Subject: Replacement mirror for small motorcycles and scooters

Hello,

We sell replacement parts for small motorcycles and scooters. We need a round, classic-looking rear-view mirror: bright chrome head with a deep rounded back, black stem. We expect to sell 20,000 a year of one side.

It fits the tapped hole in the aluminium lever perch: M10 x 1.25, right-hand, 16 mm deep, threaded up to the flat top face and chamfered there to 10 mm, no counterbore. The core can be as small as 8.65 mm. The perch takes 25 N m. The centre of the glass should sit at least 180 mm above that face and 75 mm out from the hole's axis, and the fitter must be able to point the stem in any direction.

UN R81 applies: a reflecting circle of at least 94 mm, a convex radius of 1,000 to 1,500 mm, and at least 2.5 mm radius on the edge round the glass. If the glass breaks, the pieces must stay in the head. Please keep the head under 120 mm across and the whole mirror under 350 g.

The rider aims it by gloved hand, at least 10 degrees each way, and it must stay put in the wind at 130 km/h. Our engines shake the bars hardest at 58 to 67 Hz, and the image must stay readable there.

People grab mirrors. 100 N on the edge of the head, pushed or pulled, must not break anything. If the mirror is knocked from the front or from behind, it should swing away rather than snap. It lives outdoors in rain, sun and road salt, and must not rattle or let water reach the back of the glass. A workshop should be able to get at anything that may need tightening.

We can pay about 9 euros each, packed.

Regards,
Purchasing, accessories

The designer's answer:

**What the brief asks of the structure**

The glass sits high and to one side of a single M10 thread, so a hand on the head has a long lever. With the sizes below, the far edge is at most about 275 mm from the perch face: 100 N gives at most 27.5 N m there. Wind at 130 km/h puts about 8 N on the head, or 0.3 N m at the swivel. The swivel must hold several times that, yet yield to a hand.

**Two places to move, each with one job**

1. *The stem is set once, at the foot; the head is aimed at the top.* The foot is locked with spanners and the top is held by friction.

2. *The foot has two threads of opposite hand.* A stem screwed straight into the perch with a lock nut would save a piece. But a clockwise knock would then only tighten it. So an adaptor screws into the perch right-hand, and the stem screws into the adaptor left-hand under a left-hand lock nut. A clockwise knock, seen from above, slackens the stem; an anticlockwise one slackens the adaptor. Undoing the nut also turns the adaptor tighter into the perch. With the slipping foot asked for below, this last is the only reason left for the left-hand thread.

3. *The adaptor seats on its shoulder.* Below the shoulder is a neck of 8.4 mm, which passes the perch's 8.65 mm core. 25 N m gives about 12.5 kN (25 / (0.2 x 0.010)). On a seat of 16 mm outside and 10 mm inside, the shoulder starts to open at 12.5 kN x 2.8 mm = 35 N m, above the 27.5 N m from the hand. The neck's strength isn't shown yet: the preload alone puts 226 MPa on it (12.5 kN / 55.4 mm²), and the sum with twist and bending has to be set against the yield of headed C10C.

**A stem stiff enough for the engine**

4. *Solid C45 bar, 11.112 mm (7/16 in).* A tube would need threaded inserts at both ends; solid bar takes its threads directly. I estimate the first resonance at 76 Hz, above the 58 to 67 Hz band. The frequency goes roughly with the square of the diameter, so a 10 mm bar would bring it to about 62 Hz, inside the band. The stem weighs about 130 g.

5. *The stem's weakest section is its M10 core above the lock nut.* The head's far edge is at most 250 mm away: 25 N m on an 8.47 mm core is 420 MPa, against about 500 MPa for cold-drawn C45.

6. *Two bends, 39 and 53 degrees,* carry the ball 77 mm out from the perch axis. The stud meets the head at 42 degrees to its axis, which leaves the glass within 4 degrees of upright.

**The head is its own ball**

7. *A hollow 30 mm ball, moulded in one with the shell,* is pinched between a socket in the collar and a cup washer inside. A 16 mm ball stud between two seats at 45 degrees would be smaller, but would need about 530 N for the same hold (1.7 / (2 x 0.2 x 0.008)). The large ball needs 310 N. At a friction coefficient of 0.2, the outer face holds 310 / cos 53° x 0.2 x 12 mm = 1.2 N m and the inner about 0.55, so 1.7 to 1.8 N m to turn.

8. *All four rubbing faces share one centre,* so the spring force does not change with the aim. The cup washer slides on a hexagon on the stud and can follow wear for 3 mm. If the nylon collar creeps 0.7 mm, the 56 N/mm spring still gives 270 N.

9. *The spring sets itself.* The pivot nut clamps a flat washer on the end of the hexagon, which fixes the spring at 16 mm without gauging.

10. *Tilt stops at 12 degrees,* where the ball's conical hole lies along the stud's 8 mm shank. The stud's tip then still clears the backed glass by about 2 mm, which sets how deep the head must be: 42 mm.

**Chrome without the weight**

11. *The shell is plated ABS, 3 mm thick and 4.2 mm round the ball.* Zinc die casting also takes chrome, but the dome has about 12,000 mm² of surface: at 1.5 mm that is 120 g, against 39 g in ABS, and would take the mirror to about 380 g. The price also favours a moulding that needs no machining, so the mould's halves shut on each other in the ball's hole.

**Glass that comes out again**

12. *A snap rim, not adhesive,* because the pivot nut is behind the glass. The rim is slit, sprung in from one end and prised out at the slit. Lip and rim share one R2.5 round, which runs on over the rim into the window; an inner corner with a plain 0.3 mm break would miss the 2.5 mm of UN R81. The edge is thus 5 mm wide all round, and a window of 95 mm makes a head of 105 mm (95 + 4 x 2.5).

13. *A rubber ring behind and round the glass* is squeezed 0.7 mm of its 3 mm, which is meant to stop rattle and keep water out. An anti-shatter film covers the whole back and is clamped with the glass.

**How each piece is made at 20,000 a year**

- Shell: injection moulded ABS, plated. Two slides open first, so the lip can spring as its bead strips off the core at 1.4% stretch.
- Collar (PA6), cup washer (acetal), rim (ASA): injection moulded, the collar cored where it would be thick.
- Adaptor (C10C) and pivot stud (23MnB4, class 8.8): cold headed with rolled outer threads, zinc plated. Heading wastes little steel and suits the price.
- Stem: thread rolled while the bar is straight, then bent, drilled and tapped; zinc plated and powder coated, with threads and end face masked.
- Boot and sealing ring: compression moulded EPDM.
- Spring: coiled from 2.4 mm wire, zinc plated and baked.

**Bought**

Convex glass 97 x 2 mm, radius 1,200 mm; film; left-hand M10 x 1.25 lock nut; M5 large washer; M5 self-locking nut.

**Assembly, from the foot up and then through the open face**

1. Slide the boot up the stem; run on the lock nut and the adaptor.
2. Tighten the stud into the stem to 9 N m; press on the collar.
3. Grease the socket and lay the shell over the stud.
4. Add cup washer, spring, flat washer and pivot nut; tighten to 4 N m.
5. Measure the swivel torque now, before the glass closes the head.
6. Lay in the backed glass with its ring; spring in the rim.

**Check against the brief**

The model below doesn't have the slipping foot yet, and the mirror can't be released without it.

- Mount: fit met, M10 x 1.25, 15 mm long including the neck. That the neck bears the 25 N m and the hand's load is still to be shown; if it doesn't, the adaptor needs a stronger steel.
- Glass position: met. 204 mm up and 94 mm out as drawn; at least 188 and 80 mm at any aim.
- Stem direction: met. Half a turn each way reaches all of them and moves the stem only 0.6 mm along its thread.
- UN R81: window (95 mm), glass radius (1,200 mm) and the edge's round at the window (R2.5) met. At the seam between rim and lip the corners have only 0.3 mm breaks; approval, with this seam, is to be tested.
- Broken glass held: film clamped all round; to be tested.
- Head under 120 mm: met, 105 mm.
- Mass under 350 g: estimated at 299 g without the slipping foot, to be weighed with it.
- Aim: met, 12 degrees each way. It takes about 25 N at the far edge but about 83 N at the edge nearest the ball, so the rider should push the far side.
- Holding in wind: met by calculation, 1.7 N m against 0.3. Within the cup washer's 4 degrees of play the collar alone holds about 1.2 N m. A slippery grease would roughly halve these figures.
- Vibration: to be tested. With the resonance at 76 Hz, shaking at 67 Hz would still be magnified about 4.5 times. The slipping foot can only lower that resonance, so the test needs it fitted. A 12 mm bar would raise it to about 89 Hz on the present foot; whether the stem needs that must be worked out along with the new one.
- 100 N on the edge: to be tested. For a push from the rider's side I estimate 28 MPa of tension at the ball's root. A pull from behind would come close to the yield of ABS; this is the weakest point of the design. The shell's 4.2 mm wall or 3 mm blend there must grow until the sum leaves a clear margin, before the mould is made.
- Swinging away: missed by calculation. If a thread slackens at about 20 N m, that takes some 200 N at the head's far edge, which is past the yield of the stem's M10 core, so the stem may bend first. The foot needs a sprung friction joint between adaptor and stem that slips either way below 10 N m (100 N x 0.1 m), but not at the 5.3 N m of a rider aiming at the edge nearest the ball (83 N x 0.064 m). What it costs in stiffness, mass and price has to be worked out, and the swing then tested in both directions.
- Rain, salt, rattle: seal squeeze 23% as drawn, about 20% if the rim closes up fully; to be tested. The head has no drain, so any water that does get in stays; if the test finds some, the shell needs a drain hole at its lowest point.
- Sun: not shown. The collar needs a UV-stabilised black PA6, and the outer plastics a weathering test.
- Workshop access: met. The rim prises out to reach the pivot nut; the boot must be pushed up round the bend to reach the hexagons.
- 9 euros: not costed; pieces, plating, assembly and packing have to be added up before release. The unmachined shell, headed steel parts and standard nuts serve it.

design.py (build123d, millimetres) builds the pieces and their assembly, and ends with product, the parts list, where each made piece names the folder of its shop programs. Its other words: bodies: what moves as one, the first standing still; joins: how the copies of a body hold; joints: a tree, each at 0 in the pose drawn; after: joints that move first; holds_by: the pair that keeps a setting, or hand, or load; stops: copies that meet at the end of a range; followers: pushed along until they touch; springs: their two ends; order: each copy with the way it comes from, and how far; show: about six seconds of the product at work; stands: false if it is held, hung or bolted down; mounted: what a wall, door or bench holds; comes_out: pulls right out; part_of: the larger machine; yearly: how many are made in a year; spec: the ratings, loads, sizes and flows of such a product; turn: leaves its place by turning.

FILE: design.py
"""Round motorcycle mirror: a chrome head on a sprung ball swivel, on a bent stem that screws into the lever perch."""
from math import cos, radians, tan

from build123d import *


# Adaptor and lock nut. Perch and stem have opposite hands, so that undoing the nut turns the adaptor tighter into the perch; a knock may bend the stem before either thread slackens
MOUNT_D, MOUNT_PITCH, MOUNT_L = 10, 1.25, 15  # M10 x 1.25 right-hand, the mirror thread of a handlebar lever perch; tightened to 25 N m
NECK_D, NECK_L, NECK_FILLET = 8.4, 2, 0.4  # undercut below the core of the perch's thread, so that the shoulder seats
TIP_CHAMFER = 0.8
HEX_AF, HEX_L = 16, 22  # for the same spanner as the lock nut
TAP_L, CORE_D, CORE_L, CORE_POINT = 15, 8.8, 17.5, 2.6  # M10 x 1.25 left-hand for the stem
ENGAGED = 12  # stem in adaptor
LOCK_NUT_H = 8.4  # ISO 8673 M10 x 1.25 left-hand, tightened to 20 N m

# Stem; the legs run from corner to corner of its centre line
ROD_D = 11.112  # 7/16 in cold-drawn bar
FOOT_L, ARM_L, TOP_L = 55, 97.5, 29
LOWER_BEND, TWIST, UPPER_BEND = 39, 115, 53
LOWER_R, UPPER_R = 40, 25
FOOT_THREAD_L = 24  # M10 x 1.25 left-hand
END_TAP_L, END_CORE_D, END_CORE_L, END_POINT = 11, 5, 14, 1.5  # tapped hole for the pivot stud
END_RELIEF_D, END_RELIEF_L = 6.2, 1.5  # clears the run-out of the stud's thread

# Pivot stud, class 8.8, from its shoulder on the stem's end
ROOT_D, ROOT_PITCH, ROOT_L = 6, 1, 10  # M6, tightened into the stem to 9 N m by the hexagon
KNURL_D, KNURL_L, KNURL_EDGE = 10.6, 4.5, 0.3  # flange as headed; the crests of its straight knurl rise 0.2 a side and bite into the collar
STUD_D, KEY_AF, KEY_DEPTH = 8, 7, 10  # the round shank is the tilt stop; the hexagon keys the cup washer down to this depth below the ball's centre
TIP_D, TIP_PITCH, TIP_L = 5, 0.8, 9  # M5; the pivot nut clamps the washer on the hexagon's end with 4 N m, which sets the spring
STUD_CHAMFER = 0.4  # each thread ends one pitch short of its shoulder

# Boot
BOOT_D, BOOT_WAIST_D, BOOT_TOP_D = 24, 23, 13.5
BOOT_L, BOOT_CROWN, BOOT_EDGE, BOOT_LIFT = 43, 8, 0.5, 1
BOOT_WALL, BOOT_NECK_L, BOOT_GRIP = 2.1, 6, 0.5

# Collar
COLLAR_FOOT_D, COLLAR_TOP_D, COLLAR_L, COLLAR_EDGE = 15.5, 27, 28.5, 0.3
COLLAR_SEAT, SEAT_LEAD = 14, 1.5  # depth of the stem's end in it, and lead-in for the knurl
COLLAR_GRIP = 0.09  # interference on the flange, to which the knurl adds
CRUSH_RIBS, CRUSH_R, CRUSH_LEAD, BORE_TAPER = 8, 0.6, 2, 0.15  # ribs in its drafted bore grip the stem
CRUSH = 0.12  # by which a rib rises toward its inner end; the stem's coat crushes it 0.07 more all along
COLLAR_PLAY = 0.2  # between the ribs, over the stem's end and round the stud's shank; its floor seats on the flange
COLLAR_WALL, SLEEVE_D, POCKET_Z = 1.8, 14.2, 11  # cored from the socket
RIBS, RIB_T = 4, 1.4
RELIEF_R, RELIEF_DEPTH = 13, 1  # the socket's middle is relieved, so that the ball bears on its outer ring

# Swivel; the four rubbing faces share the ball's centre and hold the head with 1.7 N m (turn) to 2 N m (tilt)
BALL_R, BALL_RISE = 15, 7.7  # its centre lies so far above the collar
CUP_R, CUP_LAND, CUP_RELIEF = 11, 47, 0.3  # seat inside the ball: a ring from the hole to this angle from its axis, relieved beyond
TILT = 12  # each way, until the side of the ball's conical hole lies along the stud
KEY_PLAY, TAKE_UP = 0.25, 3  # of the cup washer on the hexagon, and how far it can follow wear and creep
CUP_D, CUP_HUB_D, CUP_BORE, CUP_LEAD = 19.4, 10, 8.4, 0.8  # its bore clears the stud's shank and leads onto the hexagon
CUP_RIM, CUP_SEAT, CUP_HUB = 3.5, 5.5, 1  # below the ball's centre
SPRING_D, SPRING_WIRE, SPRING_COILS = 15, 2.4, 3
SPRING_FREE, SPRING_L = 21.5, 16  # 56 N/mm, 310 N
WASHER_BORE, WASHER_D, WASHER_T = 5.3, 15, 1.2  # DIN 9021 M5
PIVOT_NUT_AF, PIVOT_NUT_HEX, PIVOT_NUT_H = 8, 4.7, 6.2  # ISO 7040 M5

# Shell, from its mouth at z = 0 to the apex
HEAD_R, HEAD_DEPTH, LIP_R = 52.5, 42, 2.5  # lip and rim have the least edge radius of UN R81, so the head is four of them wider than the window
DOME = [(HEAD_R, LIP_R), (52.3, 10.5), (51, 11), (12.5, HEAD_DEPTH), (8, HEAD_DEPTH), (0, HEAD_DEPTH)]  # poles of its outline
BALL_X, BALL_Z, BOSS_ANGLE, BALL_BLEND = 28.5, 25.5, 42, 3
SWELL_R, SWELL_RISE, SWELL_BLEND = 23, 8, 12  # the dome swells round the ball
WALL, SWELL_WALL = 3, 4.2  # thicker round the ball, which bears a hand's full force on the far edge
BLADE_X, BLADE_Z, BLADE_L, BLADE_W, BLADE_DRAFT = 5, 7.7, 2.7, (12.1, 13.7), 3  # the mould's halves shut on a blade in the ball's hole
MOUTH_R, SEAT_R, LEDGE_R = 49.5, 48.7, 46.5  # bore round the glass; outer and inner edge of the seal's ledge
BEAD_L, BEAD_EDGE, BARB, BARB_RAMP, CREST_L = 1, 0.3, 0.6, 0.4, 0.4  # snap for the rim; the bead stretches 1.4 % as it strips off the core

# Glazing
GLASS_D, GLASS_T, GLASS_CURVE = 97, 2, 1200
FILM_T = 0.2  # it backs the glass to its edge, and is clamped with it
WINDOW_D, RIM_DEPTH, RIM_PLAY, RIM_EDGE = 95, 4, 0.1, 0.3  # its round runs on from the lip's into the window; only the corner at the lip has a small break; UN R81 asks for a window of 94
RIM_SLIT = 1  # the rim is sprung in by hand from one end and prised out there; its ends butt before the barb can leave the groove
GATE_SINK = 0.75  # a flat across the barb, opposite the slit, keeps the gate's vestige off the shell
SEAL_T, SEAL_SQUEEZE = 3, 0.7  # 40 Shore A, drawn free
SEAL_BEAD_H, SEAL_BEAD_W, SEAL_GAP = 1.2, 0.5, 0.4  # bead behind the glass; the ring's wall ends short of the rim

# As set: the stem about its foot, the head about its stud
SWING, HEAD_TURN = 42, 155
SLACKEN = 270  # degrees by which the lock nut is backed off to swing the stem

GLASS_Z = RIM_DEPTH - (GLASS_D / 2) ** 2 / (2 * GLASS_CURVE)  # crown of the glass
WINDOW_Z = GLASS_Z + (WINDOW_D / 2) ** 2 / (2 * GLASS_CURVE)  # where the rim's inner edge lies on it
SEAL_H = GLASS_T + FILM_T + SEAL_T - SEAL_SQUEEZE - SEAL_GAP
LEDGE_Z = RIM_DEPTH + SEAL_GAP + SEAL_H
CREST_Z = BEAD_L + BARB_RAMP
GATE_X = MOUTH_R + BARB - GATE_SINK  # the rim's gate flat, from its axis
HEX_TOP = MOUNT_L + HEX_L
NUT_RUN = 360 * (FOOT_THREAD_L - ENGAGED - LOCK_NUT_H) / MOUNT_PITCH  # degrees, up to the thread's end
CENTRE_Z = COLLAR_L + BALL_RISE - COLLAR_SEAT  # of the ball, above the stem's end
KEY_Z, KEY_TOP = CENTRE_Z - KEY_DEPTH, CENTRE_Z - CUP_SEAT + SPRING_L
SPRING_ROOM = SPRING_L - (SPRING_COILS + 3) * SPRING_WIRE  # until it is solid

ELBOW = Pos(Z=FOOT_L)
KNEE = ELBOW * Rot(Y=LOWER_BEND) * Pos(Z=ARM_L)
SHOULDER = KNEE * Rot(Z=TWIST) * Rot(Y=UPPER_BEND) * Pos(Z=TOP_L)  # the stem's upper end
BOSS = Pos(BALL_X, 0, BALL_Z) * Rot(Y=BOSS_ANGLE)  # centre of the ball, on the shell; z points out
UP = (Align.CENTER, Align.CENTER, Align.MIN)
DOWN = (Align.CENTER, Align.CENTER, Align.MAX)


def hexagon(across_flats, height):
    """A hexagon on z = 0, its corners chamfered at 30 degrees."""
    r = across_flats / 2
    corner = r / cos(radians(30))
    drop = (corner - r) * tan(radians(30))
    with BuildPart() as body:
        with BuildSketch():
            RegularPolygon(corner, 6)
        extrude(amount=height)
        with BuildSketch(Plane.XZ):
            Polygon((0, 0), (r, 0), (2 * corner - r, 2 * drop), (2 * corner - r, height - 2 * drop), (r, height), (0, height), align=None)
        revolve(axis=Axis.Z, mode=Mode.INTERSECT)
    return body.part


def blank(d, pitch):
    """Diameter on which a thread is rolled."""
    return d - 0.65 * pitch


def stop_cone():
    """The ball's hole, which opens along z from its centre; at full tilt its side lies along the stud."""
    r, length = STUD_D / 2 / cos(radians(TILT)), BALL_R + 1
    with BuildPart() as cone:
        Cone(r, r + length * tan(radians(TILT)), length, align=UP)
    return cone.part


def blade():
    """The step of the mould's cavity that shuts on the core; it leaves a nick in each side of the ball's hole."""
    near, far = (w / 2 for w in BLADE_W)
    with BuildPart() as step:
        with BuildSketch(Pos(BALL_X + BLADE_X, 0, BALL_Z + BLADE_Z)):
            Polygon((0, -near), (BLADE_L, -far), (BLADE_L, far), (0, near), align=None)
        extrude(amount=BALL_R - BLADE_Z, taper=-BLADE_DRAFT)
    return step.part


def make_adaptor():
    with BuildPart() as adaptor:
        Cylinder(MOUNT_D / 2, MOUNT_L - NECK_L, align=UP)
        chamfer(adaptor.edges().sort_by(Axis.Z)[0], TIP_CHAMFER)
        Cylinder(NECK_D / 2, MOUNT_L, align=UP)
        with Locations((0, 0, MOUNT_L)):
            add(hexagon(HEX_AF, HEX_L))
        fillet(adaptor.edges().filter_by_position(Axis.Z, MOUNT_L, MOUNT_L).filter_by(GeomType.CIRCLE).sort_by(SortBy.RADIUS)[0], NECK_FILLET)
        with Locations((0, 0, HEX_TOP)):
            Hole(CORE_D / 2, CORE_L)
            CounterSinkHole(MOUNT_D / 2, MOUNT_D / 2 + 0.3, TAP_L, 90)
        with Locations((0, 0, HEX_TOP - CORE_L)):
            Cone(0, CORE_D / 2, CORE_POINT, align=DOWN, mode=Mode.SUBTRACT)
    return adaptor.part


def make_stem():
    with BuildPart() as stem:
        with BuildLine():
            FilletPolyline((0, 0, FOOT_THREAD_L), ELBOW.position, KNEE.position, SHOULDER.position, radius=(LOWER_R, UPPER_R))
        with BuildSketch(Plane.XY.offset(FOOT_THREAD_L)):
            Circle(ROD_D / 2)
        sweep()
        Cylinder(MOUNT_D / 2, FOOT_THREAD_L, align=UP)
        with Locations(SHOULDER):
            Cylinder(END_RELIEF_D / 2, END_RELIEF_L, align=DOWN, mode=Mode.SUBTRACT)
            Cylinder(ROOT_D / 2, END_TAP_L, align=DOWN, mode=Mode.SUBTRACT)
            Cylinder(END_CORE_D / 2, END_CORE_L, align=DOWN, mode=Mode.SUBTRACT)
        with Locations(SHOULDER * Pos(Z=-END_CORE_L)):
            Cone(0, END_CORE_D / 2, END_POINT, align=DOWN, mode=Mode.SUBTRACT)
    return stem.part


def make_pivot_stud():
    with BuildPart() as stud:
        with BuildSketch(Plane.XY.offset(KEY_Z)):
            RegularPolygon(KEY_AF / 2, 6, major_radius=False)
            Circle(STUD_D / 2, mode=Mode.INTERSECT)
        extrude(amount=KEY_TOP - KEY_Z)
        Cylinder(STUD_D / 2, KEY_Z, align=UP)
        Cylinder(KNURL_D / 2, KNURL_L, align=UP)
        chamfer(stud.edges().filter_by_position(Axis.Z, KNURL_L, KNURL_L).sort_by(SortBy.RADIUS)[-1], KNURL_EDGE)
        for end, d, pitch, length in ((Rot(X=180), ROOT_D, ROOT_PITCH, ROOT_L), (Pos(Z=KEY_TOP), TIP_D, TIP_PITCH, TIP_L)):
            with Locations(end):
                Cylinder(blank(d, pitch) / 2, pitch, align=UP)
            with Locations(end * Pos(Z=pitch)):
                Cylinder(d / 2, length - pitch, align=UP)
        chamfer(stud.edges().group_by(Axis.Z)[0] + stud.edges().group_by(Axis.Z)[-1], STUD_CHAMFER)
    return stud.part


def make_boot():
    foot, waist, top, neck = BOOT_D / 2, BOOT_WAIST_D / 2, BOOT_TOP_D / 2, (ROD_D - BOOT_GRIP) / 2
    roof = BOOT_L - BOOT_NECK_L
    with BuildPart() as boot:
        with BuildSketch(Plane.XZ) as section:
            with BuildLine():
                side = Line((foot, 0), (waist, BOOT_L - BOOT_CROWN))
                TangentArc(side @ 1, (top, BOOT_L), tangent=side % 1)
                Polyline((top, BOOT_L), (neck, BOOT_L), (neck, roof), (waist - BOOT_WALL, roof), (foot - BOOT_WALL, 0), (foot, 0))
            make_face()
            fillet(section.vertices().sort_by_distance((waist - BOOT_WALL, roof))[0], 3)
            fillet(section.vertices().group_by(Axis.Y)[0] + section.vertices().group_by(Axis.Y)[-1], BOOT_EDGE)
        revolve(axis=Axis.Z)
    return boot.part


def make_collar():
    foot, top, bore, seat = COLLAR_FOOT_D / 2, COLLAR_TOP_D / 2, (ROD_D + COLLAR_PLAY) / 2, (KNURL_D - COLLAR_GRIP) / 2
    slope = (top - foot) / COLLAR_L
    with BuildPart() as collar:
        Cone(foot, top, COLLAR_L, align=UP)
        fillet(collar.edges().sort_by(Axis.Z)[0], 2 * COLLAR_EDGE)
        fillet(collar.edges().sort_by(Axis.Z)[-1], COLLAR_EDGE)
        with BuildSketch(Plane.XZ) as pocket:
            Polygon((SLEEVE_D / 2, POCKET_Z), (foot + slope * POCKET_Z - COLLAR_WALL, POCKET_Z),
                    (top - COLLAR_WALL, COLLAR_L), (SLEEVE_D / 2 - 0.3, COLLAR_L), align=None)
            fillet(pocket.vertices().group_by(Axis.Y)[0], 0.5)
        revolve(axis=Axis.Z, mode=Mode.SUBTRACT)
        with BuildPart():
            with BuildSketch(Plane.XY.offset(POCKET_Z)), PolarLocations(top / 2, RIBS, 180 / RIBS):
                Rectangle(top, RIB_T)
            extrude(amount=COLLAR_L - POCKET_Z, taper=0.6)
            Cone(foot - COLLAR_WALL / 2, top - COLLAR_WALL / 2, COLLAR_L, align=UP, mode=Mode.INTERSECT)
        with Locations((0, 0, COLLAR_L + BALL_RISE)):
            Sphere(BALL_R, mode=Mode.SUBTRACT)
        with Locations((0, 0, COLLAR_L + BALL_RISE - BALL_R - RELIEF_DEPTH)):
            Sphere(RELIEF_R, align=UP, mode=Mode.SUBTRACT)
        Cone(bore + BORE_TAPER, bore, COLLAR_SEAT + COLLAR_PLAY, align=UP, mode=Mode.SUBTRACT)
        with Locations((0, 0, CRUSH_LEAD)), PolarLocations(ROD_D / 2 + CRUSH_R, CRUSH_RIBS):
            Cone(CRUSH_R / 3, CRUSH_R, CRUSH_LEAD, align=DOWN)
            Cone(CRUSH_R, CRUSH_R + CRUSH, COLLAR_SEAT + COLLAR_PLAY - CRUSH_LEAD, align=UP)
        with Locations((0, 0, COLLAR_SEAT)):
            Cylinder(seat, KNURL_L, align=UP, mode=Mode.SUBTRACT)
            Cone(seat + COLLAR_PLAY, seat, SEAT_LEAD, align=UP, mode=Mode.SUBTRACT)
        Hole((STUD_D + COLLAR_PLAY) / 2)
    return collar.part


def make_cup_washer():
    hub, recess, rim = CUP_HUB_D / 2, SPRING_D / 2 + 0.3, CUP_D / 2
    with BuildPart() as cup:
        with BuildSketch(Plane.XZ) as section:
            Polygon((0, -CUP_HUB), (hub - 0.1, -CUP_HUB), (hub, -CUP_SEAT), (recess, -CUP_SEAT), (recess + 0.1, -CUP_RIM),
                    (rim, -CUP_RIM), (rim, -CUP_R), (0, -CUP_R), align=None)
            fillet(section.vertices().filter_by_position(Axis.Y, -CUP_SEAT, -CUP_SEAT), 0.3)
            Circle(CUP_R, mode=Mode.INTERSECT)
        revolve(axis=Axis.Z)
        with BuildSketch():
            RegularPolygon((KEY_AF + KEY_PLAY) / 2, 6, major_radius=False)
        extrude(amount=-CUP_R, mode=Mode.SUBTRACT)
        with Locations((0, 0, TAKE_UP - KEY_DEPTH)):
            Cylinder(CUP_BORE / 2, CUP_R, align=DOWN, mode=Mode.SUBTRACT)
            Cone(CUP_BORE / 2, CUP_BORE / 2 - CUP_LEAD, CUP_LEAD, align=UP, mode=Mode.SUBTRACT)
    return cup.part


def make_spring():
    with BuildPart() as spring:
        Cylinder(SPRING_D / 2, SPRING_L, align=UP)
        Hole(SPRING_D / 2 - SPRING_WIRE)
    return spring.part


def dome(inset):
    """Half section of the dome, inset from its outer face."""
    outline = Edge.make_bezier(*DOME)
    with BuildSketch() as section:
        with BuildLine():
            if inset:
                outline = Spline([outline @ (k / 40) + (outline % (k / 40)).rotate(Axis.Z, 90) * inset for k in range(41)])
            else:
                add(outline)
            face = Polyline(outline @ 1, (0, 0), ((outline @ 0).X - LIP_R, 0))
            RadiusArc(face @ 1, outline @ 0, -LIP_R)
        make_face()
    return section.sketch


def swollen(section, inset):
    """A section turned about z, with the swelling round the ball blended into it."""
    with BuildPart() as body:
        with Locations(BOSS * Pos(Z=SWELL_RISE - SWELL_R)):
            Sphere(SWELL_R - inset)
        split(bisect_by=Plane.XY.offset(LIP_R))
        with BuildSketch(Plane.XZ):
            add(section)
        revolve(axis=Axis.Z)
        fillet(body.edges(Select.NEW), SWELL_BLEND + inset)
    return body.part


def cup_seat():
    """The room for the cup washer: a pin that draws with the core, and a cone that runs out of the ring on which the cup bears."""
    with BuildPart() as room:
        with BuildSketch(Plane.XZ):
            with BuildLine():
                end = CenterArc((BALL_X, BALL_Z), CUP_R + CUP_RELIEF, 90, 1 - 90)
                pin = PolarLine(end @ 1, BALL_R, direction=end % 1)
                Polyline(pin @ 1, (BALL_X, (pin @ 1).Y), end @ 0)
            make_face()
        revolve(axis=Axis((BALL_X, 0, 0), (0, 0, 1)))
        with BuildSketch(Plane(BOSS * Rot(X=90))):
            with BuildLine():
                ring = CenterArc((0, 0), CUP_R, 90, -CUP_LAND)
                cone = PolarLine(ring @ 1, HEAD_R, direction=ring % 1)
                Polyline(cone @ 1, (0, (cone @ 1).Y), ring @ 0)
            make_face()
        revolve(axis=Axis(BOSS), mode=Mode.INTERSECT)
    return room.part


def closed_shell():
    """The shell without the hole in its ball."""
    groove = MOUTH_R + BARB + RIM_PLAY
    with BuildSketch() as inside:
        add(dome(WALL))
        Polygon((0, 0), (LEDGE_R, 0), (LEDGE_R, LEDGE_Z), (LEDGE_R - 2, HEAD_R), (0, HEAD_R), align=None, mode=Mode.INTERSECT)
        Polygon((0, 0), (MOUTH_R + BEAD_EDGE, 0), (MOUTH_R, BEAD_EDGE), (MOUTH_R, BEAD_L), (groove, CREST_Z + RIM_PLAY * BARB_RAMP / BARB),
                (groove, CREST_Z + CREST_L), (MOUTH_R, LEDGE_Z - SEAL_T + SEAL_SQUEEZE), (SEAT_R, LEDGE_Z), (0, LEDGE_Z), align=None)
    with BuildPart() as shell:
        add(swollen(dome(0), 0))
        with Locations(BOSS):
            Sphere(BALL_R)
        fillet(shell.edges(Select.NEW), BALL_BLEND)
        add(swollen(inside.sketch, SWELL_WALL), mode=Mode.SUBTRACT)
        add(cup_seat(), mode=Mode.SUBTRACT)
    return shell.part


def make_shell():
    with BuildPart() as shell:
        add(closed_shell())
        with Locations(BOSS):
            add(stop_cone(), mode=Mode.SUBTRACT)
        add(blade(), mode=Mode.SUBTRACT)
    return shell.part


def make_sealing_ring():
    glass, foot = GLASS_D / 2, SEAL_T - SEAL_BEAD_H
    bead = (LEDGE_R + glass) / 2
    with BuildPart() as ring:
        with BuildSketch(Plane.XZ):
            Polygon((LEDGE_R, 0), (SEAT_R, 0), (MOUTH_R, SEAL_T - SEAL_SQUEEZE), (MOUTH_R, SEAL_H), (glass, SEAL_H), (glass, foot),
                    (glass - 0.3, foot), (bead + SEAL_BEAD_W / 2, SEAL_T), (bead - SEAL_BEAD_W / 2, SEAL_T), (LEDGE_R, foot), align=None)
        revolve(axis=Axis.Z)
    return ring.part


def make_rim():
    window, land = WINDOW_D / 2, MOUTH_R - RIM_PLAY
    with BuildPart() as rim:
        with BuildSketch(Plane.XZ) as section:
            with Locations((window, 0)):
                RectangleRounded(4 * LIP_R, 4 * LIP_R, LIP_R, align=(Align.MIN, Align.MIN))
            Polygon((window + 0.05, WINDOW_Z), (window - 0.1, 0), (land - 0.1, 0), (land, BEAD_L - RIM_PLAY * BARB_RAMP / BARB), (MOUTH_R + BARB, CREST_Z),
                    (MOUTH_R + BARB, CREST_Z + CREST_L), (land - 0.1, RIM_DEPTH), (GLASS_D / 2, RIM_DEPTH), align=None, mode=Mode.INTERSECT)
            fillet(section.edges().filter_by(GeomType.CIRCLE).vertices().sort_by(Axis.X)[-1], RIM_EDGE)
        revolve(axis=Axis.Z)
        with Locations((land, 0)):
            Box(4 * LIP_R, RIM_SLIT, 2 * RIM_DEPTH, align=UP, mode=Mode.SUBTRACT)
        split(bisect_by=Plane.YZ.offset(-GATE_X))
    return rim.part


def curved_disc(diameter, thickness, radius):
    """A piece of a spherical shell; its convex face touches z = 0 from above."""
    with BuildPart() as disc:
        with BuildSketch(Plane.XZ):
            with Locations((0, radius)):
                Circle(radius)
                Circle(radius - thickness, mode=Mode.SUBTRACT)
            Rectangle(diameter / 2, diameter, align=(Align.MIN, Align.CENTER), mode=Mode.INTERSECT)
        revolve(axis=Axis.Z)
    return disc.part


def make_glass():
    return curved_disc(GLASS_D, GLASS_T, GLASS_CURVE)


def make_film():
    return curved_disc(GLASS_D, FILM_T, GLASS_CURVE - GLASS_T)


def make_lock_nut():
    with BuildPart() as nut:
        add(hexagon(HEX_AF, LOCK_NUT_H))
        Hole(MOUNT_D / 2)
    return nut.part

def make_washer():
    with BuildPart() as washer:
        Cylinder(WASHER_D / 2, WASHER_T, align=UP)
        Hole(WASHER_BORE / 2)
    return washer.part


def make_pivot_nut():
    with BuildPart() as nut:
        add(hexagon(PIVOT_NUT_AF, PIVOT_NUT_HEX))
        with Locations((0, 0, PIVOT_NUT_HEX)):
            Cylinder(PIVOT_NUT_AF / 2 - 0.25, PIVOT_NUT_H - PIVOT_NUT_HEX, align=UP)
        fillet(nut.edges().sort_by(Axis.Z)[-1], 0.55)
        Hole(TIP_D / 2)
    return nut.part


STEM = Pos(Z=HEX_TOP - ENGAGED) * Rot(Z=SWING)
STUD = STEM * SHOULDER
PIVOT = STUD * Pos(Z=CENTRE_Z)
SPRING = PIVOT * Pos(Z=-CUP_SEAT)

HEAD = PIVOT * Rot(Z=HEAD_TURN) * Rot(Y=180) * BOSS.inverse()

if __name__ == "__main__":
    assembly = Compound(children=[
        Location() * make_adaptor(),  # Adaptor-1
        Pos(Z=HEX_TOP) * make_lock_nut(),  # Lock nut-1
        Pos(Z=MOUNT_L + BOOT_LIFT) * make_boot(),  # Boot-1
        STEM * make_stem(),  # Stem-1
        STUD * make_pivot_stud(),  # Pivot stud-1
        STUD * Pos(Z=-COLLAR_SEAT) * make_collar(),  # Collar-1
        HEAD * make_shell(),  # Shell-1
        PIVOT * make_cup_washer(),  # Cup washer-1
        SPRING * make_spring(),  # Spring-1
        SPRING * Pos(Z=SPRING_L) * make_washer(),  # Washer-1
        SPRING * Pos(Z=SPRING_L + WASHER_T) * make_pivot_nut(),  # Pivot nut-1
        HEAD * Pos(Z=LEDGE_Z) * Rot(X=180) * make_sealing_ring(),  # Sealing ring-1
        HEAD * Pos(Z=GLASS_Z) * make_glass(),  # Glass-1
        HEAD * Pos(Z=GLASS_Z + GLASS_T) * make_film(),  # Film-1
        HEAD * make_rim(),  # Rim-1
    ])

ALONG_STUD, TO_RIDER = Plane(PIVOT).z_dir, -Plane(HEAD).z_dir

product = {
    "name": "Round motorcycle mirror",
    "yearly": 20000,
    "pieces": {
        "Adaptor": {"folder": "adaptor", "material": "cold-heading steel C10C", "finish": "zinc steel", "threads": [
            {"male": True, "d": MOUNT_D, "pitch": MOUNT_PITCH, "from": [0, 0, 0], "to": [0, 0, MOUNT_L - NECK_L]},
            {"male": False, "d": MOUNT_D, "pitch": MOUNT_PITCH, "left": True, "from": [0, 0, HEX_TOP], "to": [0, 0, HEX_TOP - TAP_L]}]},
        "Stem": {"folder": "stem", "material": "steel C45", "finish": "black paint", "threads": [  # gloss powder over zinc
            {"male": True, "d": MOUNT_D, "pitch": MOUNT_PITCH, "left": True, "from": [0, 0, 0], "to": [0, 0, FOOT_THREAD_L]},
            {"male": False, "d": ROOT_D, "pitch": ROOT_PITCH, "from": SHOULDER.position, "to": (SHOULDER * Pos(Z=-END_TAP_L)).position}]},
        "Pivot stud": {"folder": "pivot_stud", "material": "bolt steel 23MnB4", "finish": "zinc steel", "threads": [
            {"male": True, "d": ROOT_D, "pitch": ROOT_PITCH, "from": [0, 0, -ROOT_L], "to": [0, 0, -ROOT_PITCH]},
            {"male": True, "d": TIP_D, "pitch": TIP_PITCH, "from": [0, 0, KEY_TOP + TIP_L], "to": [0, 0, KEY_TOP + TIP_PITCH]}]},
        "Boot": {"folder": "boot", "material": "rubber EPDM", "finish": "black rubber"},
        "Collar": {"folder": "collar", "material": "PA6", "finish": "black plastic"},
        "Shell": {"folder": "shell", "material": "ABS", "finish": "chrome"},  # plating grade, with copper and nickel under the chrome
        "Cup washer": {"folder": "cup_washer", "material": "acetal (POM)", "finish": "white plastic"},
        "Spring": {"folder": "spring", "material": "spring steel", "finish": "zinc steel"},
        "Sealing ring": {"folder": "sealing_ring", "material": "rubber EPDM", "finish": "black rubber"},
        "Rim": {"folder": "rim", "material": "ASA", "finish": "black plastic"},
        "Glass": {"bought": "convex mirror glass 97 x 2, radius 1200", "material": "glass", "finish": "chrome", "grams": 37},  # its finish is a mirror coating
        "Film": {"bought": "self-adhesive anti-shatter film disc 97 x 0.2", "material": "PET", "finish": "black plastic", "grams": 2},
        "Lock nut": {"bought": "hexagon nut ISO 8673 M10x1.25 left-hand, zinc steel", "material": "mild steel", "finish": "zinc steel", "grams": 10, "threads": [
            {"male": False, "d": MOUNT_D, "pitch": MOUNT_PITCH, "left": True, "from": [0, 0, 0], "to": [0, 0, LOCK_NUT_H]}]},
        "Washer": {"bought": "large washer DIN 9021 M5, 15 x 1.2, zinc steel", "material": "mild steel", "finish": "zinc steel", "grams": 1.5},
        "Pivot nut": {"bought": "ISO7040 M5"},
    },
    "bodies": {
        "mount": ["Adaptor-1"],
        "stem": ["Stem-1", "Boot-1", "Pivot stud-1", "Collar-1", "Spring-1", "Washer-1", "Pivot nut-1"],
        "cup": ["Cup washer-1"],
        "lock nut": ["Lock nut-1"],
        "head": ["Shell-1", "Sealing ring-1", "Glass-1", "Film-1", "Rim-1"],
    },
    "joins": [
        ["Boot-1", "Stem-1", "press"],  # its neck only grips by stretch: a hand pushes it up round the bend to reach both hexagons
        ["Collar-1", "Pivot stud-1", "press"],
        ["Collar-1", "Stem-1", "press"],
        ["Film-1", "Glass-1", "glue"],
        ["Rim-1", "Shell-1", "snap"],
    ],
    "joints": [
        {"name": "swing", "type": "screw", "on": "mount", "moves": "stem", "at": [0, 0, HEX_TOP], "axis": [0, 0, -1], "pitch": -MOUNT_PITCH,
         "range": [-SLACKEN, 360 * (HEX_L + 1) / MOUNT_PITCH], "after": {"unlock": SLACKEN}, "comes_out": True,
         "holds_by": ["Lock nut-1", "Adaptor-1"]},  # half a turn each way reaches every direction; the range ends with the boot clear of the adaptor
        {"name": "unlock", "type": "screw", "on": "stem", "moves": "lock nut", "at": [0, 0, HEX_TOP], "axis": [0, 0, -1], "pitch": -MOUNT_PITCH,
         "range": [0, NUT_RUN]},  # at the swing as drawn; at another it locks that many degrees earlier or later
        {"name": "aim", "type": "ball", "on": "stem", "moves": "head", "at": PIVOT.position, "axis": ALONG_STUD,
         "range": {"tilt": [-TILT, TILT], "lean": [-TILT, TILT], "turn": [-180, 180]},
         "holds_by": ["Collar-1", "Shell-1"]},  # the cup washer rubs inside the ball too
        {"name": "take-up", "type": "slide", "on": "stem", "moves": "cup", "at": PIVOT.position, "axis": ALONG_STUD, "range": [0, SPRING_ROOM]},
    ],
    "springs": [{"copy": "Spring-1", "from": ["cup", SPRING.position], "to": ["stem", (SPRING * Pos(Z=SPRING_L)).position]}],
    "followers": [{"joint": "take-up", "between": ["Cup washer-1", "Shell-1"], "toward": -1}],
    "stops": [{"joint": "unlock", "at": 0, "between": ["Lock nut-1", "Adaptor-1"]},
              {"joint": "swing", "at": -SLACKEN, "between": ["Lock nut-1", "Adaptor-1"]},
              {"joint": "unlock", "at": NUT_RUN, "between": ["Lock nut-1", "Stem-1"]},
              *[{"joint": joint, "at": at, "between": ["Shell-1", "Pivot stud-1"]} for joint in ("aim.tilt", "aim.lean") for at in (-TILT, TILT)]],
    "order": [
        {"put": ["Stem-1"]},
        {"put": ["Boot-1"], "from": [0, 0, -1], "travel": 50},  # it stays pushed up until nut and adaptor are on
        {"put": ["Lock nut-1"], "from": [0, 0, -1], "travel": 40},
        {"put": ["Adaptor-1"], "from": [0, 0, -1], "travel": 40},
        *[{"put": [copy], "from": ALONG_STUD, "travel": 70}
          for copy in ("Pivot stud-1", "Collar-1", "Shell-1", "Cup washer-1", "Spring-1", "Washer-1", "Pivot nut-1")],
        {"group": "backed glass", "steps": [{"put": ["Film-1"]}, {"put": ["Glass-1"], "from": TO_RIDER, "travel": 20}]},
        {"group": "glazing", "steps": [{"put": ["Sealing ring-1"]}, {"put": ["@backed glass"], "from": TO_RIDER, "travel": 20}]},
        {"put": ["@glazing"], "from": TO_RIDER, "travel": 30},
        {"put": ["Rim-1"], "from": TO_RIDER, "travel": 30},
    ],
    "show": [
        {"move": {"unlock": SLACKEN}, "seconds": 0.3},
        {"move": {"swing": 120}, "seconds": 1.1},
        {"move": {"swing": 0}, "seconds": 0.9},
        {"move": {"unlock": 0}, "seconds": 0.3},
        {"move": {"aim.tilt": TILT}, "seconds": 0.5},
        {"move": {"aim.tilt": -TILT}, "seconds": 0.7},
        {"move": {"aim.tilt": 0, "aim.lean": TILT}, "seconds": 0.5},
        {"move": {"aim.lean": 0, "aim.turn": 120}, "seconds": 1},
        {"move": {"aim.turn": 0}, "seconds": 0.8},
    ],
    "stands": False,
    "mounted": ["Adaptor-1"],
    "part_of": "motorcycle",
    "spec": {"size": [None, None, 270], "mates": [["Adaptor-1", "M10x1.25"]],
             "loads": [{"on": "Shell-1", "newtons": 100, "way": -TO_RIDER},  # a hand's full force; aiming takes about 25 N
                       {"on": "Shell-1", "newtons": 100, "way": -TO_RIDER, "at": (HEAD * Pos(X=LIP_R - HEAD_R)).position}]},
}
